Our backup customers have nobody on site at night or at weekends to change tapes.
We need a rack-mounted tape library that stores LTO cartridges and loads them into tape drives by itself.

1. Volume is 2,000 a year. Parts and assembly should cost no more than 1,200 euros each, without drives.
2. It goes into 8U (355.6 mm) of a 19 inch rack: front 482.6 mm wide, hole columns 465.1 mm apart, 450 mm clear between the posts. Rails in the rack carry its weight.
3. Depth is at most 900 mm over everything that sticks out. Mass is at most 55 kg with drives and no cartridges, the limit of our rack lift.
4. It holds at least 80 cartridges and at least three drives.
5. Cartridges are standard LTO: 105.4 mm across the label, 102 long, 21.5 high, 200 g, with a notch in the side and two recesses underneath near the label.
6. Drives are 5.25 inch full height: 146 x 82.6 x 205 mm, 2.9 kg, 30 W. The cartridge goes in flat, through a mouth that starts 43 mm above the drive's base.
7. Any cartridge reaches any drive within 90 seconds.
8. Operators change tapes from the front without tools, in batches of at most 5 kg, pushing or pulling with at most 50 N. They can also swap a couple of tapes without taking a batch out.
9. Tapes stay locked in until released from the front or over the network. A technician can release them with the power off.
10. Machinery stops when the store is opened, and nothing drops when power fails.
11. It runs on 100 to 240 V, and keeps running if one mains feed fails. A failed drive is changed from the rear, without tools, while the others work.
12. Cooling air passes from front to rear and warms by at most 20 K.
13. The maker bends sheet metal, moulds plastics and assembles by hand. Its brake has one bend radius per sheet thickness, and large panels don't fit its tumbler.

---

**Eighty tapes in 8U**

The drives set the rear. Four of them stack to 4 x 82.6 = 330 mm, and a 1 mm case leaves 350 mm between floor and lid, so I take four at a pitch of 85 rather than the three asked for.

For the store I look first at one wall of flat cartridges, with a robot that only has to turn toward the drives. At 900 mm depth there is room for four columns at a pitch of 114, and even 14 rows give only 56 slots. Two walls are needed. Standing the cartridges on edge would hold more, but the drives take them flat, so the picker would need a roll axis as well. Flat, with 12 rows, four columns and two walls, I get 96 slots and three robot motions besides the lift. A fifth column would push the depth past 900.

The aisle must let a held cartridge turn. With its play on the barbs and between the side guides, its far corner lies up to 82.5 mm ahead of the pivot and about 53.2 aside, a radius of √(82.5² + 53.2²) = 98.2 mm. The shelf lips stand at 103 from the middle and the labels at 104, which leaves about 4.8 mm.

**Batches that a hand can carry**

Twelve cartridges weigh 2.4 kg, and their carrier adds under 1 kg of plastic. Twenty-four would weigh 4.8 kg before any plastic, too near the 5 kg limit to carry. So there are eight magazines, four a side, each three rows high and four columns deep.

A magazine is a base, a front and three identical slot trays, held by four long screws. Each tray is the ceiling of four slots, with its walls hanging down, so it leaves the mould without slides, and one mould serves both sides. Rows are 24.5 apart with a 2 mm plate, which leaves a cartridge 1 mm of height; the slots are 106.4 wide. A moulded spring arm drops into the cartridge's side notch. I estimate that it holds with 4.5 to 5.6 N, against a weight of 2 N; that needs a test.

Locking could use eight solenoids. The cost aim rules them out, since the robot already visits every magazine. A moulded latch arm catches a tab of the shelf, and the picker pushes it aside. A spring of about 18 N then throws the magazine past the catch. Without power, a 3 mm rod through the rear panel pushes the same latch. A second arm stops the magazine 195 mm out, where the first column, three cartridges, is clear of the front. A finger frees it to take the whole magazine out.

**Keeping a long platform level**

The platform is 523 mm long and must climb 304 mm between the bottom and top rows. Belts would need tensioning by hand. I use four fixed acetal racks and four nylon pinions, on two 5 mm shafts along the aisle. One worm motor drives both: three idlers lead to the right shaft and two to the left, so the shafts turn opposite ways, as racks on opposite sides need. The worm is meant to hold the platform when power fails. The motor's 500 N mm on a gear of 10.4 mm pitch radius gives 48 N. I estimate that climbing takes 290 N mm, still to be measured.

For travel, two bought ball rails would be stiffer, but cost decides for moulded racks that also hold down and guide an acetal carriage. The picker turns on it by walking a pinion round a 130-tooth gear. All small pinions have 17 teeth of module 0.8.

Jaws beside a cartridge would need wider slots, so the gripper works from below. The slot plates stop 14 mm behind the label, which leaves the cartridge's two recesses open from underneath. Two sprung tongues enter under it, the lift rises, and 1.4 mm barbs engage. The gripper reaches 126 mm; 124 brings its face to the label, and the rest takes up play.

**Case, power and air**

With its shelves and sleds, the case takes about 2.9 m² of sheet, 23 kg at 1 mm. At 1.5 mm it would add 11 kg and exceed 55 kg in all. So it is 1 mm galvanised steel, punched and bent, stiffened by flanges and ribs, and riveted. The parts that service must remove are screwed. The panels that hands meet are too large to tumble, so their edges are brushed. The ears are 1.5 mm steel, laser-cut and powder-coated.

At 2,000 a year, with eight magazines each, moulds pay. Covers and magazines are flame-retardant PC-ABS with walls mostly of 2 to 2.5 mm and draft. The lift's gears alternate nylon and acetal, except where the right pinion meets its idler; both are nylon there, and that pair needs a wear test. The picker is glass-filled PBT, for stiffness.

Each drive sits in a sled with a fan, a blind-mate plug and two captive thumb screws. Two bought 300 W supplies share a backplane; the library draws about 180 W, so either carries it alone. The controller's bay is narrower and taller than theirs, so the units can't change places. Air enters louvres beside the window and display, and passes 450 holes of 5 x 5 mm in the front wall. At a rise of 15 K, 180 W needs 180 / (1.2 x 1005 x 0.015) = 10 l/s, or 0.9 m/s through those holes. The four fans give 31 l/s in free air.

Each magazine presses a switch when home. All eight lie in series in the lift motor's feed.

**Building it from the inside out**

The bulkhead gets its springs and switches and is riveted into the chassis. Backplane, cages, partitions and rear panel follow, then top guides, front wall, lift racks, bezel and shelves. The finished robot is set on the top ends of the racks, which time its pinions, and winds itself down with its motor on a bench supply, since the magazines' switches are still open. Lid, ears, sleds, supplies, controller and magazines close the job.

**Against the brief**

- Cost: not costed; parts and assembly must be priced against the 1,200 euros before release. The robot-worked latches, moulded gears and guides, and shared tray mould serve it.
- Rack: met. Height is 354 mm, the front 482.6, and the body 448.4 over the ear screws.
- Depth: met, 808 mm from keys to rear grips. Mass: met, about 46 kg.
- Capacity: met, 96 slots and four drives. Both fit the standard sizes given.
- Time: 65 s by calculation, with full strokes one after another at rated speeds; to be tested.
- Batches: met, under 3.5 kg, with three cartridges open at the mail stop. The 50 N limit is to be tested.
- Locking and release without power: provided. The rod needs access to the rack's rear. For release from the front or over the network, the keypad, the picker and an opening for the network port are drawn, but the boards' circuits and the software are still to be designed.
- Stopping: the switches cut the lift directly, but the other three motions stop only through the controller. A fault there could leave the picker moving against a hand, so before release the switches must cut the feed of all four motors, within their contacts' rating. That stop must then be tested during each motion, also with the picker halted at a latch it has just freed: it keeps that latch open, so the returned magazine must be held home until the picker has power again and withdraws. That the worm holds the lift isn't shown: the motor's maker must state its back-driving torque, to compare with the loaded platform's. The model doesn't have this change yet: its switches are still in the lift motor's feed alone.
- Supply: met for voltage, as both supplies take 100 to 240 V. Losing a feed and changing a drive in service are to be tested.
- Air: to be tested.
- Maker's limits: met; no sheet part needs a second radius in its thickness.

Some weak spots remain. Pushing a latch may take 12 N, and the reach motor gives 90 / 6.8 = 13.2 N, less the friction of the gripper's guide. That is too close, so both forces must be measured and a stronger motor chosen to suit. A tug on a locked magazine acts 2.3 mm beside the latch arm's middle and tends to bend it off its catch. Without friction, 50 N would bend it some 3 mm, and it overlaps the catch by 2.5. The barb must be undercut, so that a tug draws it in, and then needs a pull test. The undercut also makes the latch harder to push aside, so that force must be measured with it. At the top row the platform is only 1.5 mm below its stop; the lid's sag and the tolerances must be added up against that. The picker can't turn in the last 15 mm of travel at the front or the last 30 at the rear, so it must move off the end columns first.

design.py (build123d, millimetres) builds the pieces and their assembly, and ends with product, the parts list, where each made piece names the folder of its shop programs. Part 1 of 3:

FILE: design.py
"""8U rackmount tape library: 96 slots in eight magazines, four drives, and a robot that lifts, travels, turns and reaches."""
import math

from build123d import *


# Rack face (EIA-310, 8U). The ears' fronts lie at y = 0.
UNIT, PANEL_W, RACK_HOLES = 44.45, 482.6, 465.1
EAR_T, EAR_Z, EAR_LEG, EAR_SLOT = 1.5, (9, 347), 45, (10, 7.2)
EAR_HOLES = [37.7 + 3 * UNIT * k for k in range(3)]

# Sheet-metal case
T, RIVET_HOLE, SCREW_HOLE, CLINCH_HOLE, EDGE_BREAK = 1, 3.3, 3.6, 4.2, 0.25
COLLAR = {3: 1.1, 4: 1.2}  # height of a tapped collar, by thread
SIDE, FLOOR, TOP = 220.5, 3, 353  # outside of the walls, top of the floor, underside of the lid
INSIDE, MID_Z = SIDE - T, (FLOOR + TOP) / 2
WALL_Y, BULKHEAD_Y, REAR_Y = 4, 555, 778  # the aisle's two ends and the rear face
WALL_X, LID_LIP, TAB = 102.5, 6.5, 6
FEET, FOOT_D, FOOT_H = [(x, y) for x in (-180, 180) for y in (90, 690)], 24, FLOOR - T
VENT, VENT_PITCH, VENT_X, VENT_GRID = 5, 6.5, 59, (5, 45)
LID_SCREWS = [(y, 343) for y in (120, 420, 700)]
WALL_RIVETS, WALL_SCREWS = [(x, 13) for x in (-66, 66)], [(x, 13) for x in (-110, 110)]
BULKHEAD_RIVETS, FLOOR_RIVETS = [(BULKHEAD_Y + 10, z) for z in (40, MID_Z, 316)], [(x, BULKHEAD_Y + 10) for x in (-150, 150)]
REAR_SCREWS, FLOOR_SCREWS = [(REAR_Y - 10, z) for z in (111, 216, 321)], [(x, REAR_Y - 10) for x in (-150, 135)]
EARTH_SCREW = (-190, 30)
GROMMET_D, FRONT_GROMMET, REAR_GROMMET, CLIP_H = 10, (41, 336), (160, 341), 3.5

# Front
FRONT_Y, FRONT_DEPTH, SKIN, DRAFT = -20, 22, 2.5, 0.55
COVE, ROOT = 1.25, 0.6  # inside corners between the walls, and at the roots of ribs and bosses
TIER, TIERS = 85, range(4)
DOOR_W, DOOR_H, DOOR_X, DOOR_Z = 117, 82, 160.5, 50.5
POCKET_W, POCKET_H, POCKET_R, POCKET_DRAFT = 80, 17, 2, 3
DOOR_RIB, DOOR_BOSSES = 38, [(x, z) for x in (-31, 31) for z in (-17, 26)]
BEZEL_W, BEZEL_Z = 197, (5, 346.5)
LOUVRE_W, LOUVRE_X, LOUVRE_Z, LOUVRE_PITCH, LOUVRE_GAPS, LOUVRE_SUNK = 31, 77.5, 177, 5.5, 60, 1.5
PANE_W, PANE_T, DISPLAY_H, DISPLAY_Z, WINDOW_H, WINDOW_Z = 74, 1.5, 56, 269, 111, 114
KEYPAD_Z, KEYPAD_D, CONFIRM_D, KEY_BACK, KEY_WEB, KEY_PLAY = 204.5, 36, 15, SKIN + 0.3, 1, 0.25
POWER, POWER_D, DISH_D = (-31.5, 312.5), 11.5, 17
LAMPS, LAMP_D = [(-12.5 + 15.6 * k, 313) for k in range(4)], 3
BEZEL_TABS = (-47.5, 0, 47.5)
ARROW_R, ARROW_TURNS = 13.5, (0, 90, 180, 270)
KEYS = [(ARROW_R * math.cos(math.radians(a)), KEYPAD_Z + ARROW_R * math.sin(math.radians(a))) for a in ARROW_TURNS] + [(0, KEYPAD_Z), POWER]
BEZEL_BOSSES = [(x, z) for x in (-52, 52) for z in (26, 336)]
PANEL_BOSSES, PANEL_DEPTH = [(-27, 196), (27, 196), (-46, 318), (46, 318)], 16
DISPLAY_BOSSES, DISPLAY_DEPTH = [(x, DISPLAY_Z + z) for x in (-44, 44) for z in (-35, 35)], 11
WINDOW_STAKES, STAKE_D, STAKE_HEAD = [(x, z) for x in (-42, 42) for z in (-45, 45)], 3, (5, 1)
LENS_STAKES = [(s * x, s * z) for s in (-1, 1) for x, z in ((45, 0), (0, 34.5))]
STAKES = [(x, level + z) for level, places in ((WINDOW_Z, WINDOW_STAKES), (DISPLAY_Z, LENS_STAKES)) for x, z in places]
SWITCH_RIM, SWITCH_HEAD, PCB, BOARD_HOLE = 4.3, 2.4, 1.6, 3.2

# Magazines, for LTO cartridges (ECMA-319): 105.4 across the label, 102 long, 21.5 high
TAPE_W, TAPE_L, TAPE_H = 105.4, 102, 21.5
LABEL_X, MOUTH_X, NOSE_X, DETENT_X, DETENT_L, DETENT_RAMP = 104, 118, 124, 130, 31, 40
BACK_X, SLOT_W = LABEL_X + TAPE_L + 0.6, TAPE_W + 1
ROW, COLUMN, PLATE, KNOB, SOCKET, FLARE = 24.5, 114, 2, 1.8, 2.1, 3
COLUMNS, MAGAZINE_Y, TRAY_L = [COLUMN * (k - 1.5) for k in range(4)], 289, 474
SHELF_Z, BASE_H, BASE_WALL, LIP_X = 9, 9.5, 3.2, 103
STACK_BOSSES = [(x, y) for x in (172, 200) for y in (-230, 230)]
STOP_Y, STOP_X, CATCH_Y, OVERTRAVEL = MAGAZINE_Y + TRAY_L / 2 + 1, 190, 522, 0.8
LATCH_X, LATCH_T, LATCH_H, LATCH_ROOT, LATCH_HEAD, LATCH_BARB = 113.5, 3, (6, 9), 477, 505, 2.8
MAIL_OUT, MAIL_X, MAIL_T, MAIL_ROOT, MAIL_BARB = 195, 165.5, 3, 130, 214  # drawn out to this stop, the first column is the mail slot
SHELF_TABS = [(LATCH_X - 0.3 - T / 2, CATCH_Y - TAB / 2), (STOP_X, STOP_Y + OVERTRAVEL + TAB / 2),
              (MAIL_X - T, MAIL_BARB - MAIL_OUT - TAB / 2)]  # the catch, the end stop and the mail stop, all loaded edgewise
EJECTOR_X, EJECTOR_Z = 208, BASE_H - PLATE / 2  # beside the bulkhead's riveted flange, and in line with the base's plate
EJECTOR_PEG, EJECTOR_WIRE, EJECTOR_L = 7.1, 0.8, 12
EJECTOR_BORE, INTERLOCK_X, INTERLOCK_Z, INTERLOCK = EJECTOR_PEG - 0.05, 139.5, 12, (8, 12)
TAILS, TAIL_W = [(EJECTOR_X, EJECTOR_Z), (INTERLOCK_X, INTERLOCK_Z)], 10
BAYS = [(s, SHELF_Z + TIER * k) for s in (1, -1) for k in TIERS]
ROD_HOLES = [(s * (LATCH_X - 0.3), z + 4.5) for s, z in BAYS]  # a rod of 3 from the rear frees a magazine without power
SHELF_RIVETS, SHELF_TONGUE = [(52 + 117 * k, 15) for k in range(5)], (120, 140)
SHELF_RIBS, RIB_Y, RIB_W, RIB_H, RIB_R = (132, 151), (20, 540), 6, 4, 2
ROOF_Y, ROOF_Z, ROOF_L, ROOF_RIVETS = 270, SHELF_Z + 4 * TIER, 530, [(y, -21) for y in (-218, 0, 218)]
ROOF_RIBS, ROOF_RIB_Y = [REAR_GROMMET[0] + x for x in (-13, 13)], (-210, 210)
ROOF_COLLARS = [(WALL_SCREWS[1][0], s * (ROOF_Y - WALL_SCREWS[1][1])) for s in (-1, 1)]
EAR_SCREWS = [(28, SHELF_Z + 45 + TIER * k) for k in TIERS]

# Rear bays: 5.25 inch full-height drives, and modules of the CRPS outline
DRIVE_W, DRIVE_H, DRIVE_L, DRIVE_MOUTH = 146, 82.6, 205, 44
DRIVE_Y = BULKHEAD_Y + T + 0.5 - REAR_Y
DRIVE_SCREWS = [(DRIVE_Y + 47.4 + y, T + 21.8) for y in (0, 79.2)]
SLED_X, SLED_Z, SLED_RAIL, BAY_X, GASKET_H = DRIVE_W / 2 + 0.25 + T, 6, 44.5, (-80.5, 100.5), 3
RAILS = [SLED_Z + SLED_RAIL + TIER * k - MID_Z for k in TIERS]
GUIDE_Y, GUIDE_GAP, GUIDE_H, FUNNEL_Y, FUNNEL = (600, 762), 1.5, 4, 769, math.radians(20)
FUNNELS = [((0, FUNNEL_Y, z + s * (GUIDE_GAP + T + TAB * math.sin(FUNNEL)) / 2), (0, -s * math.cos(FUNNEL), -math.sin(FUNNEL))) for z in RAILS for s in (-1, 1)]
PARTITION_SCREWS, PARTITION_TONGUES, REAR_TONGUES = [(9, 610), (9, 745)], (13, 2 * MID_Z - 13), [MID_Z + TIER * k for k in (-1, 0, 1)]
PARTITION_FEET = [(x + s * dx, y) for x, s in zip(BAY_X, (-1, 1)) for dx, y in PARTITION_SCREWS]
SLED_SCREWS, SLED_POSTS = [(BAY_X[0] - 9, 66), (BAY_X[1] + 9, 66)], [(-120, 36), (-28, 8), (-28, 36)]
FAN_AT, FAN_HOLES, FAN_T, PORT_AT = (-30, 36), 50, 10, (42, 30)
FAN_SCREWS = [(FAN_AT[0] + s * FAN_HOLES / 2, FAN_AT[1] + s * FAN_HOLES / 2) for s in (-1, 1)]
PLUG_X, PLUG_Y, PLUG_Z, PLUG_SCREWS = 87, -185, 54, (-166, -150)
MODULE_W, MODULE_H, MODULE_L, MODULE_X, MODULE_Z = 40, 73.5, 185, 179.2, (22, 127, 232)
SUPPLY_FIT, CONTROLLER_FIT = (0, 0, MODULE_H), (3, -1.5, MODULE_H + 1.5)  # back, bottom and top: the controller is narrower and taller, so neither enters the other's bay
CARD_X, CARD_OUT, MODULE_SCREW, FERRULE_HOLE, FERRULE_H = 8.8, 11.5, (16, 83), 4.4, 4.5
CAGE_RIVETS = [(y, z) for y in (-165, -45) for z in (-9, MODULE_H + 9)]
BACKPLANE_Y, BACKPLANE_POSTS = BULKHEAD_Y + 20, [(x, z) for x in (112, 205) for z in (112, 217, 322)] + [(112, 32), (205, 59), (205, 164)]
CONTROLLER_POSTS = [(y, MODULE_H / 2 + z) for y in (-170, -35) for z in (-26, 26)]
NETWORK_Z, USB_Z = 26, 50
JACK_PEGS = [(-11.15, NETWORK_Z + z) for z in (-5.7, 5.7)]

# Robot. Heights count from the top of the platform
M, BACKLASH, PINION, DRIVER, IDLER, SUN = 0.8, 0.08, 17, 26, 38, 130
PINION_R, CIRCULAR = M * PINION / 2, math.pi * M
SHAFT_D, SHAFT_H, SHAFT_FLAT, TRAIN_H, GEAR_Y, GEAR_W, HUB_L = 5, 7, 0.5, 17, 9.3, 6.5, 7
PRESS, TRAIN_W = 0.1, 4.5  # interference of the lift's gears on their shafts; face of the motor gear and the idlers
TRAIN_Y, LIFT_MOTOR_X, FIRST_MESH = GEAR_Y + GEAR_W - TRAIN_W, -M * IDLER / 2, M * (DRIVER + IDLER) / 2
IDLER_X = [LIFT_MOTOR_X + s * (FIRST_MESH + M * IDLER * k) for s, k in ((1, 2), (1, 1), (1, 0), (-1, 0), (-1, 1))]
SHAFT_X = IDLER_X[0] + math.sqrt((M * (IDLER + PINION) / 2) ** 2 - (TRAIN_H - SHAFT_H) ** 2)
AISLE_Y = (WALL_Y + BULKHEAD_Y) / 2
SHAFT_L = 2 * (AISLE_Y - GEAR_Y)
RACK_X, RACK_L, RACK_FLANGE, RACK_SCREW_X, RACK_SCREWS = SHAFT_X + PINION_R + 4, 338, 2.65, 84, (-150, 0, 150)
RACK_Z = {side: FLOOR + 2 + RACK_L / 2 - side * CIRCULAR / 4 for side in (1, -1)}  # the left racks stand half a tooth higher
PLATFORM_X, PLATFORM_Y, PLATFORM_H = 98, (18, 2 * AISLE_Y - 18), 40.5
WORM_SCREWS = [(LIFT_MOTOR_X + x, TRAIN_H + z) for x in (-25, 8) for z in (-9, 9)]
ROBOT_POSTS = [(8, 7), (80, 34)]
LOOP_X, LOOP_TOP, LOOP_LOW, TAB_H, GUTTER_X = 72, 200, 10, 27, 95  # the lift's flat cable: its lane, its clip on the bulkhead, and its loop's middle when the lift is down
TRACK_X, TRACK_L, TRACK_Y, TRACK_SCREWS, TRACK_HOLE = 79, 490, {1: 279, -1: 292}, (-220, 0, 220), 6.3
CARRIAGE_Y, TRAVEL, TRAVEL_MOTOR, STOP_NOTCH = 56, (116.5, 483), (70, -73), 19
FLEX_X, FLEX_LANE, FLEX_ROOM = 52, 12, 1.3
FLEX_ENDS, FLEX_PEG = {"carriage": (FLEX_X, TRAVEL_MOTOR[1] - 5), "gripper": (-41, 26)}, 2.4  # the flex circuit's stiffeners are pressed on two pegs each
TRAVEL_STOPS = [(20, TRAVEL[0] - CARRIAGE_Y - T / 2), (-55, TRAVEL[1] + CARRIAGE_Y - STOP_NOTCH + T / 2)]
PICKER_R, PICKER_H, SEAT_H, TAPE_LEVEL, COVER_H = 85, (6.5, 8.5), 8, 11.5, 34
PIVOT_D, PIVOT_H, PEG_R, PEG_D = 7, 3.4, 38, 5
TURN_ANGLE, TURN_R = 205, M * (SUN + PINION) / 2
TURN_MOTOR = (TURN_R * math.cos(math.radians(TURN_ANGLE)), TURN_R * math.sin(math.radians(TURN_ANGLE)))
COVER_BOSSES, PILOT_L = [(x, s * y) for x, y in ((50, SLOT_W / 2 + 4), (-66, 38)) for s in (-1, 1)], 10
FACE_X, REACH, FOOT_X, FOOT_Y, HOOK_Y = -20, 126, (-78, -45), (-9, 20), 38  # it reaches 2 past a label, to take up all play
DECK_H, TONGUE_ROOT, TONGUE_W, TONGUE_TIP, BARB, GUIDE_PLAY = TAPE_LEVEL + 0.3, FACE_X - 5, 10, 11.3, 1.4, 0.2
REACH_MOTOR = (-66, -7.5, 10.5 + PINION_R)
READER_BOSSES, SENSOR_BOSS, BOSS_H = [(-35, -15), (-35, 15)], (-38, -30), 19
LIFT_AT, TRAVEL_AT = SHELF_Z + TIER + BASE_H - TAPE_LEVEL, MAGAZINE_Y + COLUMNS[1]  # where the robot stands

# Wire headers on the boards, (x, z)
HEADER_H, BUS_HEADERS, INTERLOCK_HEADER = 6, [(150, 324), (170, 324)], (130, 324)
PANEL_HEADERS, ROBOT_HEADERS = {"bus": (20, 323), "display": (-40, 217)}, {"bus": (20.5, 8), "lift": (36, 8), "flex": (57, 8)}
SLED_HEADERS = {"bus": (-45, 8.5), "drive": (-40, 35.5), "fan": (-62, 8.5), "link": (-76, 8.5)}

CUT = Mode.SUBTRACT
ALONG_X, ALONG_Y = Plane.YZ, Plane(origin=(0, 0, 0), x_dir=(0, 0, 1), z_dir=(0, 1, 0))


# Features, each added to the part that is being built

def rise(faces, span, draft=0, mode=Mode.ADD, plane=Plane.XY):
    """Extrudes outlines from span[0], where their sizes hold, to span[1]."""
    way = Vector(0, 0, abs(span[1] - span[0]))
    solids = [Solid.extrude_taper(face, way, draft) if draft else Solid.extrude(face, way) for face in faces]
    add([plane.offset(span[0]) * (s if span[1] > span[0] else s.mirror(Plane.XY)) for s in solids], mode=mode)


def outline(*points, r=0):
    turning = sum(a[0] * b[1] - a[1] * b[0] for a, b in zip(points, points[1:] + points[:1]))
    face = Face(Wire.make_polygon(points if turning > 0 else points[::-1]))
    return face.fillet_2d(r, face.vertices()) if r else face


def rectangle(xs, ys, r=0):
    return outline((xs[0], ys[0]), (xs[1], ys[0]), (xs[1], ys[1]), (xs[0], ys[1]), r=r)


def about(middle, size):
    return middle - size / 2, middle + size / 2


def discs(points, d):
    return [Face(Wire.make_circle(d / 2, Plane(origin=p))) for p in points]


def block(xs, ys, zs, draft=0, mode=Mode.ADD, r=0):
    rise([rectangle(xs, ys, r)], zs, draft, mode)


def tub(xs, ys, zs, draft, r, end):
    """A drafted block whose edges at zs[1] are rounded by end."""
    with BuildPart() as piece:
        block(xs, ys, zs, draft, r=r)
        fillet(piece.edges().group_by(Axis.Z)[-1 if zs[1] > zs[0] else 0], end)
    return piece.part


def corners(z):
    """The inside corners that the last feature makes with a floor at z."""
    return edges(Select.LAST).filter_by_position(Axis.Z, *about(z, 0.01)).filter_by(lambda e: e.is_interior)


def rooted(faces, span, draft, root):
    """Walls, ribs or bosses that stand on a floor at span[0], and meet it in a radius of root."""
    rise(faces, span, draft)
    fillet(corners(span[0]), root)


def holes(points, d, span, plane=Plane.XY):
    """Round holes square to XY at (x, y), to ALONG_X at (y, z) or to ALONG_Y at (x, z)."""
    rise(discs([p[::-1] for p in points] if plane is ALONG_Y else points, d), span, mode=CUT, plane=plane)


def collars(points, thread, sheet, plane=Plane.XY):
    """Tapped collars, drawn through the sheet from its face sheet[0] and out of its face sheet[1]."""
    end = sheet[1] + math.copysign(COLLAR[thread], sheet[1] - sheet[0])
    rise(discs([p[::-1] for p in points] if plane is ALONG_Y else points, thread + T), (sheet[1], end), plane=plane)
    holes(points, thread, (sheet[0], end), plane)


def fold(plane, path, span, t=T):
    """Sheet along a middle line, its corners bent at an inner radius of t. The path is (y, z) on ALONG_X and (x, z) on ALONG_Y."""
    path = [Vector(p[::-1] if plane is ALONG_Y else p) for p in path]
    ways = [(b - a).normalized() for a, b in zip(path, path[1:])]
    sides = []
    for s in (1, -1):
        off = [Vector(-w.Y, w.X) * s * t / 2 for w in ways]
        edges, last = [], path[0] + off[0]
        for corner, u, v, a, b in zip(path[1:], ways, ways[1:], off, off[1:]):
            start = corner - u * 1.5 * t + a
            edges += [Edge.make_line(last, start), Edge.make_tangent_arc(start, u, last := corner + v * 1.5 * t + b)]
        sides.append((path[0] + off[0], edges + [Edge.make_line(last, path[-1] + off[-1])], path[-1] + off[-1]))
    (a0, left, a1), (b0, right, b1) = sides
    rise([Face(Wire([*left, Edge.make_line(a1, b1), *right, Edge.make_line(b0, a0)]))], span, plane=plane)


def lance(root, along, up=(0, 0, 1)):
    """A tab that is turned up from a face of the sheet. It is cut from the side that lies left of the way along."""
    plane = Plane(origin=root, x_dir=along, z_dir=up)
    rise([rectangle(about(0, TAB), (0, TAB))], (0, -T), mode=CUT, plane=plane)
    rise([rectangle(about(0, TAB), about(0, T))], (-T, TAB - T / 2), plane=plane)


def ribs(xs, ys):
    """Embossed along y in a sheet whose top lies on z = 0."""
    plans = [rectangle(about(x, RIB_W + 2 * RIB_H), (ys[0] - RIB_H, ys[1] + RIB_H), RIB_R + RIB_H) for x in xs]
    rise(plans, (0, RIB_H), 45)
    rise(plans, (-T, RIB_H - T), 45, CUT)


def brushed(piece, t=T, bore=0):
    """A sheet piece that hands meet: the cut edges of its outline, its windows and its open holes of the given bore are broken on both sides."""
    rims, sides = ([face for face in piece.faces() if (face.area < 0.6 * t * face.outer_wire().length) == narrow] for narrow in (True, False))
    cut = {edge: rim for rim in rims for edge in rim.edges() if not edge.is_closed or math.isclose(2 * edge.radius, bore)}
    windows = [edge for side in sides for wire in side.inner_wires() for edge in wire.edges() if edge in cut]
    burr = lambda edge, *faces: Face(Wire.make_polygon([edge @ 0, *(edge @ 0 - face.normal_at(edge @ 0.5) * EDGE_BREAK for face in faces)]))
    burrs = [Solid.extrude(burr(edge, side, cut[edge]), edge @ 1 - edge @ 0) for side in sides for edge in side.outer_wire().edges().filter_by(GeomType.LINE) if edge in cut]
    return (chamfer(windows, EDGE_BREAK) if windows else piece) - burrs


def gear(teeth):
    """Involute outline, 20 degrees, with a tooth on +x."""
    pitch = M * teeth / 2
    base, root = pitch * math.cos(math.radians(20)), pitch - 1.25 * M
    involute = lambda r: math.tan(a := math.acos(min(1, base / r))) - a
    at = lambda r, k, s: Vector(r, 0).rotate(Axis.Z, 360 * k / teeth + s * math.degrees((CIRCULAR / 2 - BACKLASH) / (2 * pitch) + involute(pitch) - involute(r)))
    flank, edges = (max(root, base), pitch, pitch + M), []
    for k in range(teeth):
        edges += [Edge.make_three_point_arc(*(at(r, k, s) for r in flank)) for s in (-1, 1)]
        edges += [Edge.make_line(at(pitch + M, k, -1), at(pitch + M, k, 1)), Edge.make_line(at(root, k, 1), at(root, k + 1, -1))]
        edges += [Edge.make_line(at(root, k, s), at(base, k, s)) for s in (-1, 1) if base > root]
    return Face(Wire(edges))


def rack(length, back):
    """Rack along x with its pitch line on y = 0, its teeth toward +y, and a gap in the middle."""
    half, lean, count = (CIRCULAR / 2 - BACKLASH) / 2, math.tan(math.radians(20)), int(length / 2 / CIRCULAR)
    teeth = [((k + 0.5) * CIRCULAR + s * (half - y * lean), y) for k in range(-count, count) for s, y in ((-1, -1.25 * M), (-1, M), (1, M), (1, -1.25 * M))]
    return outline((length / 2, -1.25 * M), (length / 2, -back), (-length / 2, -back), (-length / 2, -1.25 * M), *teeth)


def flatted(d, over):
    """Section of a shaft with a flat toward +y."""
    y = over - d / 2
    x = math.sqrt(d * d / 4 - y * y)
    return Face(Wire([Edge.make_three_point_arc((x, y), (0, -d / 2), (-x, y)), Edge.make_line((-x, y), (x, y))]))


def turned(*profile):
    with BuildPart() as piece:
        with BuildSketch(Plane.XZ):
            Polygon(*profile, align=None)
        revolve(axis=Axis.Z)
    return piece.part

# Case

def make_chassis():
    with BuildPart() as chassis:
        x, z = SIDE - T / 2, FLOOR - T / 2
        fold(ALONG_Y, [(-x, TOP), (-x, z), (x, z), (x, TOP)], (WALL_Y, REAR_Y))
        fold(ALONG_X, [(20, z), (WALL_Y - 1.5 * T, z), (WALL_Y - 1.5 * T, SHELF_Z - T - 0.3)], about(0, 2 * (INSIDE - 2 * T)))  # the sill carries the front wall
        block(about(0, BEZEL_W - 1), (WALL_Y - 2 * T, WALL_Y - T), (FLOOR + 2 * T, 19))
        holes(WALL_RIVETS, RIVET_HOLE, (0, WALL_Y), ALONG_Y)
        holes(FLOOR_RIVETS, RIVET_HOLE, (0, FLOOR))
        holes(FLOOR_SCREWS + PARTITION_FEET, SCREW_HOLE, (0, FLOOR))
        holes(BULKHEAD_RIVETS + [(y, SHELF_Z + z + TIER * k) for y, z in SHELF_RIVETS for k in TIERS] + [(ROOF_Y + y, ROOF_Z + z) for y, z in ROOF_RIVETS],
              RIVET_HOLE, (-SIDE, SIDE), ALONG_X)
        holes(REAR_SCREWS, SCREW_HOLE, (-SIDE, SIDE), ALONG_X)
        holes([(REAR_Y + y, level + z) for y, z in CAGE_RIVETS for level in MODULE_Z], RIVET_HOLE, (INSIDE, SIDE), ALONG_X)
        for s in (-1, 1):
            collars(EAR_SCREWS, 4, (s * SIDE, s * INSIDE), ALONG_X)
            collars(LID_SCREWS, 3, (s * SIDE, s * INSIDE), ALONG_X)
        rise(discs(FEET, FOOT_D + 2 * FOOT_H), (FLOOR - T, 0), 45)
        rise(discs(FEET, FOOT_D + 2 * FOOT_H), (FLOOR, T), 45, CUT)
    return chassis.part


def make_lid():
    with BuildPart() as lid:
        x = SIDE + T / 2
        fold(ALONG_X, [(REAR_Y, T / 2), (WALL_Y - 1.5 * T, T / 2), (WALL_Y - 1.5 * T, T - LID_LIP)], (-INSIDE, INSIDE))
        fold(ALONG_Y, [(-x, -17), (-x, T / 2), (x, T / 2), (x, -17)], (EAR_LEG + 5, REAR_Y))
        holes([(y, z - TOP) for y, z in LID_SCREWS], SCREW_HOLE, (-SIDE - T, SIDE + T), ALONG_X)
    return lid.part


def make_ear(side):
    with BuildPart() as ear:
        x = side * (SIDE + EAR_T / 2)
        fold(Plane.XY, [(side * PANEL_W / 2, EAR_T / 2), (x, EAR_T / 2), (x, EAR_LEG)], EAR_Z, EAR_T)
        fillet(ear.edges().filter_by(Axis.Y).group_by(Axis.X)[0 if side < 0 else -1] + ear.edges().filter_by(Axis.X).group_by(Axis.Y)[-1], 1)
        with BuildSketch(Plane.XZ):
            with Locations(*[(side * RACK_HOLES / 2, z) for z in EAR_HOLES]):
                SlotOverall(*EAR_SLOT)
        extrude(amount=-EAR_T, mode=CUT)
        holes(EAR_SCREWS, 4.5, (side * SIDE, side * (SIDE + EAR_T)), ALONG_X)
    return ear.part


def rack_screws():
    return [(s * RACK_SCREW_X, RACK_Z[s] + z) for s in (1, -1) for z in RACK_SCREWS]


def make_front_wall():
    """Its inner face lies on y = 0."""
    with BuildPart() as wall:
        with BuildSketch(Plane.XZ):
            add(rectangle((-WALL_X, WALL_X), (FLOOR + T, TOP - 2 * T)))
            with Locations((0, WINDOW_Z)):
                Rectangle(PANE_W, WINDOW_H, mode=CUT)
            with Locations(*[(s * WALL_X, SHELF_Z - T / 2 + TIER * k) for s in (-1, 1) for k in TIERS]):
                Rectangle(7.4, T + 0.3, mode=CUT)
        extrude(amount=T)
        for s in (-1, 1):  # two lugs lie on the top guides, and leave the aisle open for the robot to go in
            block(sorted((s * 75, s * WALL_X)), (-T, 0), (ROOF_Z - 4, TOP), mode=CUT)
            fold(ALONG_X, [(-T / 2, ROOF_Z - 8), (-T / 2, ROOF_Z + T / 2), (4.5, ROOF_Z + T / 2)], sorted((s * 80, s * WALL_X)))
            block(sorted((s * (PLATFORM_X + 1.5), s * 116)), (2.5, 15), (ROOF_Z, ROOF_Z + T))
        holes([(x, y - WALL_Y) for x, y in WALL_SCREWS], SCREW_HOLE, (ROOF_Z, ROOF_Z + T))
        holes(WALL_RIVETS, RIVET_HOLE, (-T, 0), ALONG_Y)
        holes(BEZEL_BOSSES, SCREW_HOLE, (-T, 0), ALONG_Y)
        holes([FRONT_GROMMET], GROMMET_D, (-T, 0), ALONG_Y)
        collars(rack_screws(), 3, (0, -T), ALONG_Y)
        vent = rectangle(about(0, VENT), about(0, VENT))
        rise([Pos(x, MID_Z) * place * vent for x in (-VENT_X, VENT_X) for place in GridLocations(VENT_PITCH, VENT_PITCH, *VENT_GRID)], (0, T), mode=CUT, plane=Plane.XZ)
    return wall.part


def make_bulkhead():
    """Its front face lies on y = 0."""
    with BuildPart() as wall:
        x = INSIDE - T / 2
        fold(ALONG_X, [(T / 2, TOP), (T / 2, FLOOR + T / 2), (17, FLOOR + T / 2)], (2 * T - INSIDE, INSIDE - 2 * T))
        fold(Plane.XY, [(-x, 17), (-x, T / 2), (x, T / 2), (x, 17)], (FLOOR + 4, TOP - 2))
        for k in TIERS:
            block(about(0, 130), (0, T), about(SLED_Z + TIER * k + 42, 64), mode=CUT)
        for s, z in BAYS:
            block(about(s * sum(SHELF_TONGUE) / 2, 21), (0, T), about(z - T / 2, T + 0.3), mode=CUT)
            block(about(s * INTERLOCK_X, INTERLOCK[0] + 0.2), (0, T), about(z + INTERLOCK_Z, INTERLOCK[1] + 0.2), mode=CUT)
        holes([(s * EJECTOR_X, z + EJECTOR_Z) for s, z in BAYS], EJECTOR_PEG, (0, T), ALONG_Y)
        for z in MODULE_Z:
            block((148, 195), (0, T), (z + 8, z + MODULE_H - 8), mode=CUT)
        for x, s in zip(BAY_X, (-1, 1)):
            for z in PARTITION_TONGUES:
                block(about(x + s * T / 2, T + 0.3), (0, T), about(z, 8.4), mode=CUT)
        holes([(y - BULKHEAD_Y, z) for y, z in BULKHEAD_RIVETS], RIVET_HOLE, (-SIDE, SIDE), ALONG_X)
        holes([(x, y - BULKHEAD_Y) for x, y in FLOOR_RIVETS], RIVET_HOLE, (FLOOR, FLOOR + T))
        holes(BACKPLANE_POSTS, CLINCH_HOLE, (0, T), ALONG_Y)
        holes(ROD_HOLES, RIVET_HOLE, (0, T), ALONG_Y)
        holes([REAR_GROMMET], GROMMET_D, (0, T), ALONG_Y)
        collars(rack_screws(), 3, (0, T), ALONG_Y)
    return wall.part


def make_rear_panel():
    """Its outer face lies on y = 0."""
    with BuildPart() as panel:
        x, edge = INSIDE - T / 2, INSIDE - 2 * T
        fold(ALONG_X, [(-T / 2, FLOOR + 2 * T), (-T / 2, TOP - T / 2), (-14, TOP - T / 2)], (-edge, edge))
        for span in ((-edge, BAY_X[0] - 22), (BAY_X[1] + 22, MODULE_X - 10)):
            fold(ALONG_X, [(-T / 2, 20), (-T / 2, FLOOR + T / 2), (-17, FLOOR + T / 2)], span)
        fold(Plane.XY, [(-x, -17), (-x, -T / 2), (-200, -T / 2)], (FLOOR + 4, TOP - 4))
        for _, z in REAR_SCREWS:
            fold(Plane.XY, [(x, -17), (x, -T / 2), (200, -T / 2)], about(z, 20))
        block((BAY_X[0], BAY_X[1]), (-T, 0), (0, SLED_Z + 4 * TIER), mode=CUT)
        block((BAY_X[0] - 22, BAY_X[1] + 22), (-T, 0), (0, FLOOR + 2 * T), mode=CUT)
        for z, (back, low, high) in zip(MODULE_Z, (SUPPLY_FIT, SUPPLY_FIT, CONTROLLER_FIT)):
            block((MODULE_X + back - 0.5, SIDE), (-T, 0), (z + low - 0.5, z + high + 0.5), mode=CUT)
        for z in REAR_TONGUES:
            block((BAY_X[0] - T - 0.1, BAY_X[1] + T + 0.1), (-T, 0), about(z, 6.4), mode=CUT)
        holes(ROD_HOLES, RIVET_HOLE, (-T, 0), ALONG_Y)
        for s in (-1, 1):
            collars([(y - REAR_Y, z) for y, z in REAR_SCREWS], 3, (s * INSIDE, s * (INSIDE - T)), ALONG_X)
        collars([(x, y - REAR_Y) for x, y in FLOOR_SCREWS], 3, (FLOOR, FLOOR + T))
        collars([EARTH_SCREW], 4, (0, -T), ALONG_Y)
        collars([(x, SLED_Z + z + TIER * k) for x, z in SLED_SCREWS for k in TIERS], 3, (0, -T), ALONG_Y)
        collars([(MODULE_X + MODULE_SCREW[0], z + MODULE_SCREW[1]) for z in MODULE_Z], 3, (0, -T), ALONG_Y)
    return panel.part


def make_partition():
    """The face toward the drives lies on x = 0, its middle on z = 0. It is the same either way up."""
    with BuildPart() as wall:
        z, start = TOP - MID_Z - T / 2, BACKPLANE_Y + 12
        fold(ALONG_Y, [(17, -z), (T / 2, -z), (T / 2, z), (17, z)], (start, REAR_Y - 20))
        block((0, T), (start, REAR_Y - T), about(0, 2 * z - 3 * T))
        for level in PARTITION_TONGUES:
            block((0, T), (BULKHEAD_Y + T, start), about(level - MID_Z, 14))
            block((0, T), (BULKHEAD_Y, start), about(level - MID_Z, 8))
        for level in REAR_TONGUES:
            block((0, T), (REAR_Y - T, REAR_Y + 1), about(level - MID_Z, 4))
        for s in (-1, 1):
            collars(PARTITION_SCREWS, 3, (s * (z + T / 2), s * (z - T / 2)))
        for lip, s in [(rail + s * (GUIDE_GAP + T) / 2, s) for rail in RAILS for s in (-1, 1)]:
            block((0, T), GUIDE_Y, sorted((lip, lip + s * (GUIDE_H + T / 2))), mode=CUT)
            block((-GUIDE_H, T), GUIDE_Y, about(lip, T))
        for root, along in FUNNELS:
            lance(root, along, (-1, 0, 0))
    return wall.part


def make_shelf(side):
    """Its top lies on z = 0."""
    with BuildPart() as shelf:
        lip, wall = LIP_X + T / 2, INSIDE - T / 2
        fold(ALONG_Y, [(lip, 5.5), (lip, -T / 2), (wall - 20, -T / 2)], (WALL_Y + 3, LATCH_HEAD + 5))  # the lip ends before the catch, which the brake must miss
        fold(ALONG_Y, [(wall - 20, -T / 2), (wall, -T / 2), (wall, 23)], (WALL_Y + 3, BULKHEAD_Y - 3))
        block((LIP_X + 2 * T, INSIDE - 2 * T), (WALL_Y, BULKHEAD_Y), (-T, 0))
        block((WALL_X - 3.4, 116), (WALL_Y - 5, WALL_Y), (-T, 0))
        block(SHELF_TONGUE, (BULKHEAD_Y, BULKHEAD_Y + 3), (-T, 0))
        holes(SHELF_RIVETS, RIVET_HOLE, (INSIDE - T, INSIDE), ALONG_X)
        ribs(SHELF_RIBS, RIB_Y)
        for x, y in SHELF_TABS:
            lance((x, y, 0), (0, -1, 0))
    return shelf.part if side > 0 else shelf.part.mirror(Plane.YZ)


def make_top_guide():
    """It holds the top magazine down. Its ribs bear on the lid, and the looms lie between them. Its top lies on z = 0."""
    with BuildPart() as guide:
        wall, end, gap = INSIDE - T / 2, ROOF_L / 2, about(LID_SCREWS[1][0] - ROOF_Y, 20)
        block((LIP_X + T, INSIDE - 2 * T), (-end, end), (-T, 0))
        for span in ((-end, -gap[1]), (-gap[0], gap[0]), (gap[1], end)):
            fold(ALONG_Y, [(wall - 20, -T / 2), (wall, -T / 2), (wall, -28)], span)
        holes(ROOF_RIVETS, RIVET_HOLE, (INSIDE - T, INSIDE), ALONG_X)
        collars(ROOF_COLLARS, 3, (0, -T))
        ribs(ROOF_RIBS, ROOF_RIB_Y)
    return guide.part


def make_module_cage(fit):
    with BuildPart() as cage:
        wall, play = INSIDE - T / 2 - MODULE_X, 0.3 + T / 2
        back, low, high = fit[0] - play, fit[1] - play, fit[2] + play
        fold(ALONG_Y, [(wall, -15), (wall, low), (back, low), (back, high), (wall, high), (wall, MODULE_H + 15)], (-MODULE_L + 2, -22))
        holes(CAGE_RIVETS, RIVET_HOLE, about(wall, T), ALONG_X)
    return cage.part


def make_sled():
    """Its face bears on the rear panel at y = 0. The channel takes a 5.25 inch drive of 146.05 +- 0.25."""
    with BuildPart() as sled:
        x, left, right, tip = SLED_X - T / 2, BAY_X[0] + 0.3, BAY_X[1] - 0.3, PLUG_Y + 2
        a, b, top = BAY_X[0] - 17, BAY_X[1] + 17, TIER - GASKET_H - T / 2
        block((a + 1.5 * T, b - 1.5 * T), (0, T), (6, top - 1.5 * T))
        for xs in ((left, 0.2 - x), (x - 0.2, right)):  # a relief of 1.3 parts them from the floor's bend
            block(xs, (0, T), (0, 6))
        block((BAY_X[1] + 8, b), (0, T), (6, 12), mode=CUT)  # clears the rod's hole
        fold(ALONG_Y, [(left, SLED_RAIL), (-x, SLED_RAIL), (-x, T / 2), (x, T / 2), (x, SLED_RAIL), (right, SLED_RAIL)], (tip, -20))
        rise([outline((edge, tip), (edge, tip + 10), (edge + s * 3, tip)) for edge, s in ((left, 1), (right, -1))], about(SLED_RAIL, T), mode=CUT)  # lead-ins
        fold(ALONG_X, [(DRIVE_Y + 2, T / 2), (T / 2, T / 2), (T / 2, 20)], about(0, 2 * x - 3 * T))
        fold(ALONG_X, [(T / 2, 70), (T / 2, top), (-12, top)], (left, right))  # carries the gasket
        fold(Plane.XY, [(a, 9), (a, T / 2), (b, T / 2), (b, 9)], (20, 55))  # pull tabs
        with BuildSketch(Plane.XZ):
            with Locations(FAN_AT), Locations(*[(6 * i, 6 * j) for i in range(-4, 5) for j in range(-4, 5) if i * i + j * j < 21]):
                Rectangle(4.8, 4.8)
            with Locations(PORT_AT):
                Rectangle(32, 16)
        extrude(amount=-T, mode=CUT)
        holes(FAN_SCREWS, 5.3, (0, T), ALONG_Y)
        holes(SLED_SCREWS, FERRULE_HOLE, (0, T), ALONG_Y)
        holes(DRIVE_SCREWS, 3.4, (-SLED_X, SLED_X), ALONG_X)
        holes(SLED_POSTS, CLINCH_HOLE, about(x, T), ALONG_X)
        collars([(PLUG_X, y) for y in PLUG_SCREWS], 3, (SLED_RAIL + T / 2, SLED_RAIL - T / 2))
    return sled.part


def make_controller_tray():
    with BuildPart() as tray:
        back, low, high = CONTROLLER_FIT[0] + T / 2, CONTROLLER_FIT[1] + T / 2, CONTROLLER_FIT[2] - T / 2
        fold(ALONG_Y, [(MODULE_W, low), (back, low), (back, high), (MODULE_W, high)], (-MODULE_L, -4))
        fold(Plane.XY, [(back, -20), (back, T / 2), (20, T / 2)], (low + 1.5 * T, high - 1.5 * T))
        block((back + 3.5, MODULE_W), (0, T), (0, MODULE_SCREW[1] + 7))
        fold(ALONG_X, [(T / 2, 10), (T / 2, low - 4), (9, low - 4)], (back + 3.5, MODULE_W))  # pull tab
        block((CARD_X + 0.3, CARD_X + 15), (0, T), about(NETWORK_Z, 17), mode=CUT)
        block((CARD_X + 0.3, CARD_X + 8.8), (0, T), about(USB_Z, 15.5), mode=CUT)
        holes([MODULE_SCREW], FERRULE_HOLE, (0, T), ALONG_Y)
        holes(CONTROLLER_POSTS, CLINCH_HOLE, about(back, T), ALONG_X)
    return tray.part


# Front mouldings: the show face lies on z = 0, and y points up

def hollow(xs, ys, face=SKIN):
    """The room inside a cover whose rim has the given sizes."""
    add(tub((xs[0] + SKIN, xs[1] - SKIN), (ys[0] + SKIN, ys[1] - SKIN), (-FRONT_DEPTH, -face), 1, COVE + 0.5, COVE), mode=CUT)


def shell(xs, ys, face=SKIN):
    block(xs, ys, (-FRONT_DEPTH, 0), 1, r=1.5)
    hollow(xs, ys, face)


def grip_pocket():
    return tub(about(0, POCKET_W), about(0, POCKET_H), (0, SKIN - FRONT_DEPTH), POCKET_DRAFT, POCKET_R, 0.8)


def bosses(points, d, pilot, depth):
    rooted(discs(points, d), (-SKIN, -depth), 0.6, ROOT)
    rise(discs(points, pilot), (-depth, -SKIN), DRAFT, CUT)


def make_magazine_front():
    with BuildPart() as front:
        seat = WALL_Y - T - FRONT_Y
        shell(about(0, DOOR_W), about(0, DOOR_H))
        rooted([rectangle(about(0, POCKET_W + 2 * SKIN), about(0, POCKET_H + 2 * SKIN), POCKET_R + SKIN)], (-SKIN, -FRONT_DEPTH), POCKET_DRAFT, COVE)
        for x in (-DOOR_RIB, DOOR_RIB):  # a push on the face passes through these to the base
            rooted([rectangle(about(x, 1.5), about(0, DOOR_H - 2 * SKIN + 1))], (-SKIN, 0.5 - seat), DRAFT, ROOT)
        add(grip_pocket(), mode=CUT)
        block(about(0, POCKET_W - 12), (POCKET_H / 2 - 1.3, POCKET_H), (-FRONT_DEPTH, -SKIN), DRAFT, CUT)  # the fingers curl up behind the face
        face = front.faces().sort_by(Axis.Z)[-1]
        chamfer(face.inner_wires()[0].edges(), 1)
        fillet(front.faces().sort_by(Axis.Z)[-1].outer_wire().edges(), 0.8)
        bosses(DOOR_BOSSES, 6.4, 2.3, seat)
    return front.part


def sector(play=0):
    """Outline of the arrow key on +x."""
    with BuildSketch() as key:
        Circle(KEYPAD_D / 2 + play)
        Circle(CONFIRM_D / 2 + KEY_WEB + 2 * KEY_PLAY - play, mode=CUT)
        with Locations(((KEY_WEB / 2 + KEY_PLAY - play) * math.sqrt(2), 0)):
            Polygon((0, 0), (30, -30), (30, 30), align=None, mode=Mode.INTERSECT)
        fillet(key.vertices(), 1 + play)
    return key.face()

def make_bezel(staked=True):
    with BuildPart() as bezel:
        shell(about(0, BEZEL_W), BEZEL_Z, SKIN + LOUVRE_SUNK)
        hollow(about(0, 2 * LOUVRE_X - LOUVRE_W), BEZEL_Z)  # between the louvres the face is one skin thick
        fillet(bezel.faces().sort_by(Axis.Z)[-1].edges(), 0.8)
        for x in (-LOUVRE_X, LOUVRE_X):
            block(about(x, LOUVRE_W), about(LOUVRE_Z, LOUVRE_PITCH * LOUVRE_GAPS - 2), (0, -LOUVRE_SUNK), mode=CUT)
        for x in BEZEL_TABS:
            block(about(x, 8), (BEZEL_Z[1] - 1, BEZEL_Z[1] + 1), (-FRONT_DEPTH, 3 - FRONT_DEPTH))
        block(about(0, PANE_W), about(DISPLAY_Z, DISPLAY_H), (0, -SKIN), mode=CUT)
        block(about(0, PANE_W), about(WINDOW_Z, WINDOW_H), (0, -SKIN), mode=CUT)
        rise([Pos(0, KEYPAD_Z) * Rot(0, 0, a) * sector(KEY_PLAY) for a in ARROW_TURNS], (0, -SKIN), mode=CUT)
        holes([(0, KEYPAD_Z)], CONFIRM_D + 2 * KEY_PLAY, (0, -SKIN))
        holes([POWER], POWER_D + 2 * KEY_PLAY, (0, -SKIN))
        rise(discs([POWER], DISH_D), (0, -1.4), 62, CUT)
        holes(LAMPS, LAMP_D - 0.1, (0, -SKIN))
        bosses(BEZEL_BOSSES, 6.4, 2.3, WALL_Y - T - FRONT_Y)
        bosses(PANEL_BOSSES, 6.4, 2.3, PANEL_DEPTH)
        bosses(DISPLAY_BOSSES, 5, 1.7, DISPLAY_DEPTH)
        back, (head, height) = -SKIN - PANE_T, STAKE_HEAD
        rise(discs(STAKES, STAKE_D), (-SKIN, back - (0 if staked else height * (head / STAKE_D) ** 2)))
        if staked:
            rise(discs(STAKES, head), (back, back - height))
        gap = rectangle(about(0, LOUVRE_W - 0.6), about(LOUVRE_Z, 2.9))
        rise(GridLocations(2 * LOUVRE_X, LOUVRE_PITCH, 2, LOUVRE_GAPS) * gap, (-LOUVRE_SUNK, -SKIN - LOUVRE_SUNK), 6, CUT)
    return bezel.part


def make_pane(height, stakes):
    with BuildPart() as pane:
        block(about(0, PANE_W - 0.5), about(0, height - 0.5), (-SKIN, -1))
        for x, z in {(abs(x), abs(z)) for x, z in stakes}:  # flange
            block(about(0, max(2 * x + 8, 44)), about(0, max(2 * z + 8, height + 6)), (-SKIN, -SKIN - PANE_T), r=2)
        holes(stakes, STAKE_D + 0.4, (-SKIN, -SKIN - PANE_T))
    return pane.part


def make_window():
    return make_pane(WINDOW_H, WINDOW_STAKES)


def make_display_lens():
    return make_pane(DISPLAY_H, LENS_STAKES)


def make_key(face, proud, *lugs):
    """Its lugs lie behind the bezel, so that it can't come off the switch."""
    with BuildPart() as key:
        rise([face], (-KEY_BACK, proud), 0.6)
        fillet(key.faces().sort_by(Axis.Z)[-1].edges(), 0.8)
        rise(lugs, (-KEY_BACK, -KEY_BACK - 1.2))
        rise(discs([(0, 0)], 5.8), (-KEY_BACK, SWITCH_RIM - PANEL_DEPTH), 1)
        block(about(0, SWITCH_HEAD - 0.04), about(0, SWITCH_HEAD - 0.04), (SWITCH_RIM - PANEL_DEPTH, SWITCH_RIM - PANEL_DEPTH + 3), mode=CUT)
        rise(discs([(0, 0)], 2.2), (SWITCH_RIM - PANEL_DEPTH + 3, -KEY_BACK), 1, CUT)
    return key.part


def make_arrow_key():
    return make_key(Pos(-ARROW_R, 0) * sector(), 1.2, rectangle((1.5, KEYPAD_D / 2 - ARROW_R + 1.5), about(0, 8), 1))


def make_round_key(d, proud):
    return make_key(Face(Wire.make_circle(d / 2)), proud, *(rectangle(about(x, 2), about(0, 4), 0.6) for x in (-d / 2, d / 2)))


def make_confirm_key():
    return make_round_key(CONFIRM_D, 1.2)


def make_power_button():
    return make_round_key(POWER_D, -0.3)


def make_light_pipe():
    return turned((0, 0), (LAMP_D / 2, 0), (LAMP_D / 2, -SKIN), (2, -SKIN), (1.7, 1.6 - PANEL_DEPTH), (0, 1.6 - PANEL_DEPTH))


# Magazines, drawn as on the right side

def sockets(places):
    """Seats for a tray's spigots: one pair is round, the other slotted."""
    return discs(places[::2], 6.2) + [rectangle(about(x, 6.2), about(y, 7.8), 3) for x, y in places[1::2]]


def make_slot_tray():
    """The ceiling of four slots, with their walls hanging from it."""
    with BuildPart() as tray:
        under, half, root = ROW - PLATE, SLOT_W / 2, DETENT_X + DETENT_L
        rise([outline((under, MOUTH_X), (under, BACK_X + PLATE), (ROW, BACK_X + PLATE), (ROW, MOUTH_X + 3), (ROW - 0.8, MOUTH_X))], about(0, TRAY_L), plane=ALONG_Y)
        knob, wide = TAPE_W / 2 - KNOB, COLUMN / 2 - half
        slope = math.tan(math.radians(DETENT_RAMP))
        tip = DETENT_X - 0.7 - (half + 0.6 - knob) / slope
        arm = outline((tip, half + PLATE), (tip, half + 0.6), (DETENT_X - 0.7, knob), (DETENT_X + 0.7, knob),
                      (DETENT_X + 0.7 + (half - knob) / slope, half), (root + 1, half), (root + 1, half + PLATE))
        nose = outline((MOUTH_X, wide - FLARE), (MOUTH_X, FLARE - wide), (NOSE_X, -wide), (NOSE_X, PLATE - wide),
                       (NOSE_X - 2.4, -0.9), (NOSE_X - 2.4, 0.9), (NOSE_X, wide - PLATE), (NOSE_X, wide))
        keyed = outline((NOSE_X, -half - PLATE), (BACK_X + 1, -half - PLATE), (BACK_X + 1, 1.7 - half), (BACK_X - 3.2, 1.7 - half), (BACK_X - 3.2, -half), (NOSE_X, -half))
        walls = Sketch() + [Pos(0, COLUMN * k) * nose for k in range(-2, 3)]  # rigid noses lead the cartridge past the arms' tips
        walls += rectangle((BACK_X, BACK_X + PLATE), about(0, 3 * COLUMN + SLOT_W + 2 * PLATE))
        for y in COLUMNS:
            walls += [Pos(0, y) * keyed, rectangle((root, BACK_X + 1), (y + half, y + half + PLATE))]
        rise(walls.faces(), (under, 0))
        draft(tray.faces().filter_by_position(Axis.Z, 1, under - 1), Plane.XY.offset(under), -DRAFT)
        fillet(corners(under).filter_by_position(Axis.X, NOSE_X - 0.1, BACK_X + PLATE), PLATE / 2)
        for y in COLUMNS:
            block((NOSE_X, root), (y + half - 3.5, y + COLUMN - half - PLATE), (0, ROW), mode=CUT)
            rise([Pos(0, y) * arm], (under, ROW - 0.4))
            rise([Pos(0, y) * arm], (under, 8), DRAFT)
        rise(discs(STACK_BOSSES, 9.6), (under, 0), DRAFT)
        rise(discs(STACK_BOSSES, 6), (0, -1.5))
        rise(sockets(STACK_BOSSES), (ROW, ROW - SOCKET), mode=CUT)
        rise(discs(STACK_BOSSES, 4.2), (-1.5, ROW), DRAFT, CUT)
    return tray.part


def make_magazine_base(side):
    with BuildPart() as base:
        start, under, toe, skirt = WALL_Y - T, BASE_H - PLATE, LIP_X + T + 0.3, MOUTH_X + PLATE
        edge, top, tail = INSIDE - T - 0.6, DOOR_H - 7, BULKHEAD_Y - EJECTOR_L
        block(about(DOOR_X, 2 * DOOR_RIB + 8), (start - 2, start + BASE_WALL), (under, top), DRAFT)  # front wall
        block((0, SIDE), (0, start), (0, top), mode=CUT)
        rise([outline((under, MOUTH_X), (under, edge), (BASE_H, edge), (BASE_H, MOUTH_X + 3), (BASE_H - 0.8, MOUTH_X))], (start, STOP_Y), plane=ALONG_Y)
        rise([outline((1, toe), (0, toe + 1), (0, skirt), (under, skirt + 0.2), (under, MOUTH_X), (PLATE, MOUTH_X - 0.2), (PLATE, toe))], (start, LATCH_ROOT), plane=ALONG_Y)
        fillet((corners(under) + corners(PLATE)).filter_by(Axis.Y), PLATE / 2)
        rise([outline((x, y - 10), (x + 3 * s, y), (x, y)) for x, y, s in ((toe, LATCH_ROOT, 1), (edge, STOP_Y, -1))], (0, BASE_H), mode=CUT)  # lead-ins
        rooted([rectangle(about(STOP_X, 2.2), (start, STOP_Y))], (under, 0), 1, ROOT)
        block(about(STOP_X, 3.6), (STOP_Y - 10, STOP_Y), (under, 0), 1)
        for x in about(DOOR_X, 2 * DOOR_RIB):  # gussets
            block(about(x, 2.4), (start + 1, start + 42), (BASE_H, top), DRAFT)
        between = base.edges().filter_by_position(Axis.X, *about(DOOR_X, 2 * DOOR_RIB)).filter_by_position(Axis.Y, start, start + 40)
        fillet(between.filter_by(lambda e: e.is_interior), PLATE / 2)
        rise([outline((start + 42, BASE_H), (start + 42, top), (start + SKIN + 2, top))], about(DOOR_X, 2 * DOOR_RIB + 3), mode=CUT, plane=ALONG_X)
        holes([(DOOR_X + x, DOOR_Z - SHELF_Z + z) for x, z in DOOR_BOSSES], 3.4, (start, start + BASE_WALL), ALONG_Y)
        for x, z in TAILS:  # two tails press the ejector spring and the interlock
            block(about(x, TAIL_W), (STOP_Y, tail), (under, BASE_H))
            rooted([rectangle(about(x, TAIL_W), (tail - SKIN, tail))], (BASE_H, z + TAIL_W / 2), DRAFT, PLATE / 2)
        rooted([rectangle(about(EJECTOR_X, TAIL_W), (tail - SKIN, tail))], (under, EJECTOR_Z - TAIL_W / 2), DRAFT, ROOT)
        places = [(x, MAGAZINE_Y + side * y) for x, y in STACK_BOSSES]
        rooted(discs(places, 8.6), (under, 0), 1, ROOT)
        rise(sockets(places), (BASE_H, BASE_H - 1.7), mode=CUT)
        rise(discs(places, 2.5), (under, 0), DRAFT, CUT)
        holes(places, 2.5, (under, BASE_H))
        # The catch lies in a notch of the latch's head. The rear ramp rides over the catch, the front one past the picker's idle hook
        back, nose, barb, crest = LATCH_X + LATCH_T, LATCH_X - LATCH_BARB, CATCH_Y, CATCH_Y - TAB - OVERTRAVEL - 0.2
        block((MOUTH_X, back + 5), (LATCH_HEAD - 2, STOP_Y), (under, BASE_H), mode=CUT)
        block((LATCH_X, back), (LATCH_ROOT - 8, barb), (0, LATCH_H[0]), 1)
        rise([outline((back, LATCH_HEAD), (back, barb + 10), (back - 1, barb + 10), (nose, barb + 2), (nose, barb), (LATCH_X, barb), (LATCH_X, crest),
                      (nose - 0.4, crest), (nose - 0.4, crest - 1), (back - 1, LATCH_HEAD))], (0, LATCH_H[1]), 1)
        # The mail stop. A finger presses it aside from below, to take the magazine right out
        back, nose = MAIL_X + MAIL_T, MAIL_X - LATCH_BARB
        block((nose - 1.5, back + 5), (MAIL_ROOT, MAIL_BARB + 12), (under, BASE_H), mode=CUT)
        rise([outline((MAIL_X, MAIL_ROOT - 12), (back, MAIL_ROOT - 12), (back, MAIL_BARB + 10), (back - 1.5, MAIL_BARB + 10),
                      (nose, MAIL_BARB + 2), (nose, MAIL_BARB), (MAIL_X, MAIL_BARB))], (under, 1), 1)
    return base.part if side > 0 else base.part.mirror(Plane.YZ)


def make_ejector_spring():
    """Its closed end grips the peg."""
    return make_sleeve(EJECTOR_BORE, EJECTOR_BORE + 2 * EJECTOR_WIRE, (0, EJECTOR_L))


def make_cartridge():
    """The label face lies on x = 0."""
    with BuildPart() as tape:
        half = TAPE_W / 2
        rise([outline((0, -half), (TAPE_L - 5, -half), (TAPE_L, 5 - half), (TAPE_L, half), (0, half))], (0, TAPE_H))
        block((0, 0.4), about(0, 80), (2.5, TAPE_H - 2.5), mode=CUT)
        block(about(DETENT_X - LABEL_X - 0.1, 6), (half - 3, half), (0, TAPE_H), mode=CUT)
        for y in (-HOOK_Y, HOOK_Y):
            block((8.7, 13.5), about(y, 12), (0, 1.6), mode=CUT)
    return tape.part


# Robot

def make_lift_rack():
    """Its back lies on z = 0, and its flange bears on the wall at x = 0."""
    with BuildPart() as piece:
        groove = PLATFORM_Y[0] - WALL_Y + T / 2
        block((-2, RACK_FLANGE), about(0, RACK_L), (3, RACK_X - RACK_SCREW_X + 5), 0.6)
        block((-3, 0), about(0, RACK_L), (0, 30), mode=CUT)
        block((0, 4.3), about(0, RACK_L), (3, 5.5))  # keeps the pinion on its shaft
        rise([Pos(0, 4) * rack(RACK_L, 4)], (4.3, groove - 2), plane=ALONG_X)
        block((0, groove + 2.3), about(0, RACK_L), (0, 3))
        for x in (groove - 1.5, groove + 1.5):
            block(about(x, 1.6), about(0, RACK_L), (3, 5))
        with BuildSketch(ALONG_X):
            for y in RACK_SCREWS:
                with Locations((y, RACK_X - RACK_SCREW_X)):
                    SlotOverall(4.6, 3.4) if y else Circle(1.7)
        extrude(amount=3, mode=CUT)
    return piece.part


def make_lift_pinion():
    with BuildPart() as pinion:
        rise([gear(PINION)], (0, GEAR_W))
        rise(discs([(0, 0)], 9), (GEAR_W, HUB_L))
        rise([Rot(0, 0, -90) * flatted(SHAFT_D - PRESS, SHAFT_D - SHAFT_FLAT - PRESS)], (0, HUB_L), mode=CUT)
        rise(discs([(0, 0)], SHAFT_D + 0.6), (HUB_L, GEAR_W), 45, CUT)
    return pinion.part


def make_wheel(teeth, bore, hub, length):
    with BuildPart() as wheel:
        rise([gear(teeth)], (0, TRAIN_W))
        for span in ((0, 1.2), (TRAIN_W, TRAIN_W - 1.2)):
            holes([(0, 0)], M * teeth - 6, span)
        rise(discs([(0, 0)], hub), (0, length))
        rise([bore], (0, length), mode=CUT)
    return wheel.part


def make_idler():
    return make_wheel(IDLER, discs([(0, 0)], CLINCH_HOLE + 0.2)[0], 8, PLATFORM_Y[0] - TRAIN_Y - 0.2)


def make_motor_gear():
    return make_wheel(DRIVER, flatted(6 - PRESS, 5.5 - PRESS), 10, TRAIN_W)


def make_motor_pinion():
    with BuildPart() as pinion:
        rise([gear(PINION)], (0, 3))
        rise([flatted(3 - PRESS / 2, 2.5 - PRESS / 2)], (0, 3), mode=CUT)
    return pinion.part


def make_lift_shaft():
    with BuildPart() as shaft:
        Cylinder(SHAFT_D / 2, SHAFT_L, rotation=(0, 90, 0))
        for s in (-1, 1):
            block(sorted((s * SHAFT_L / 2, s * (SHAFT_L / 2 - HUB_L))), about(0, SHAFT_D), (SHAFT_D / 2 - SHAFT_FLAT, SHAFT_D), mode=CUT)
    return shaft.part
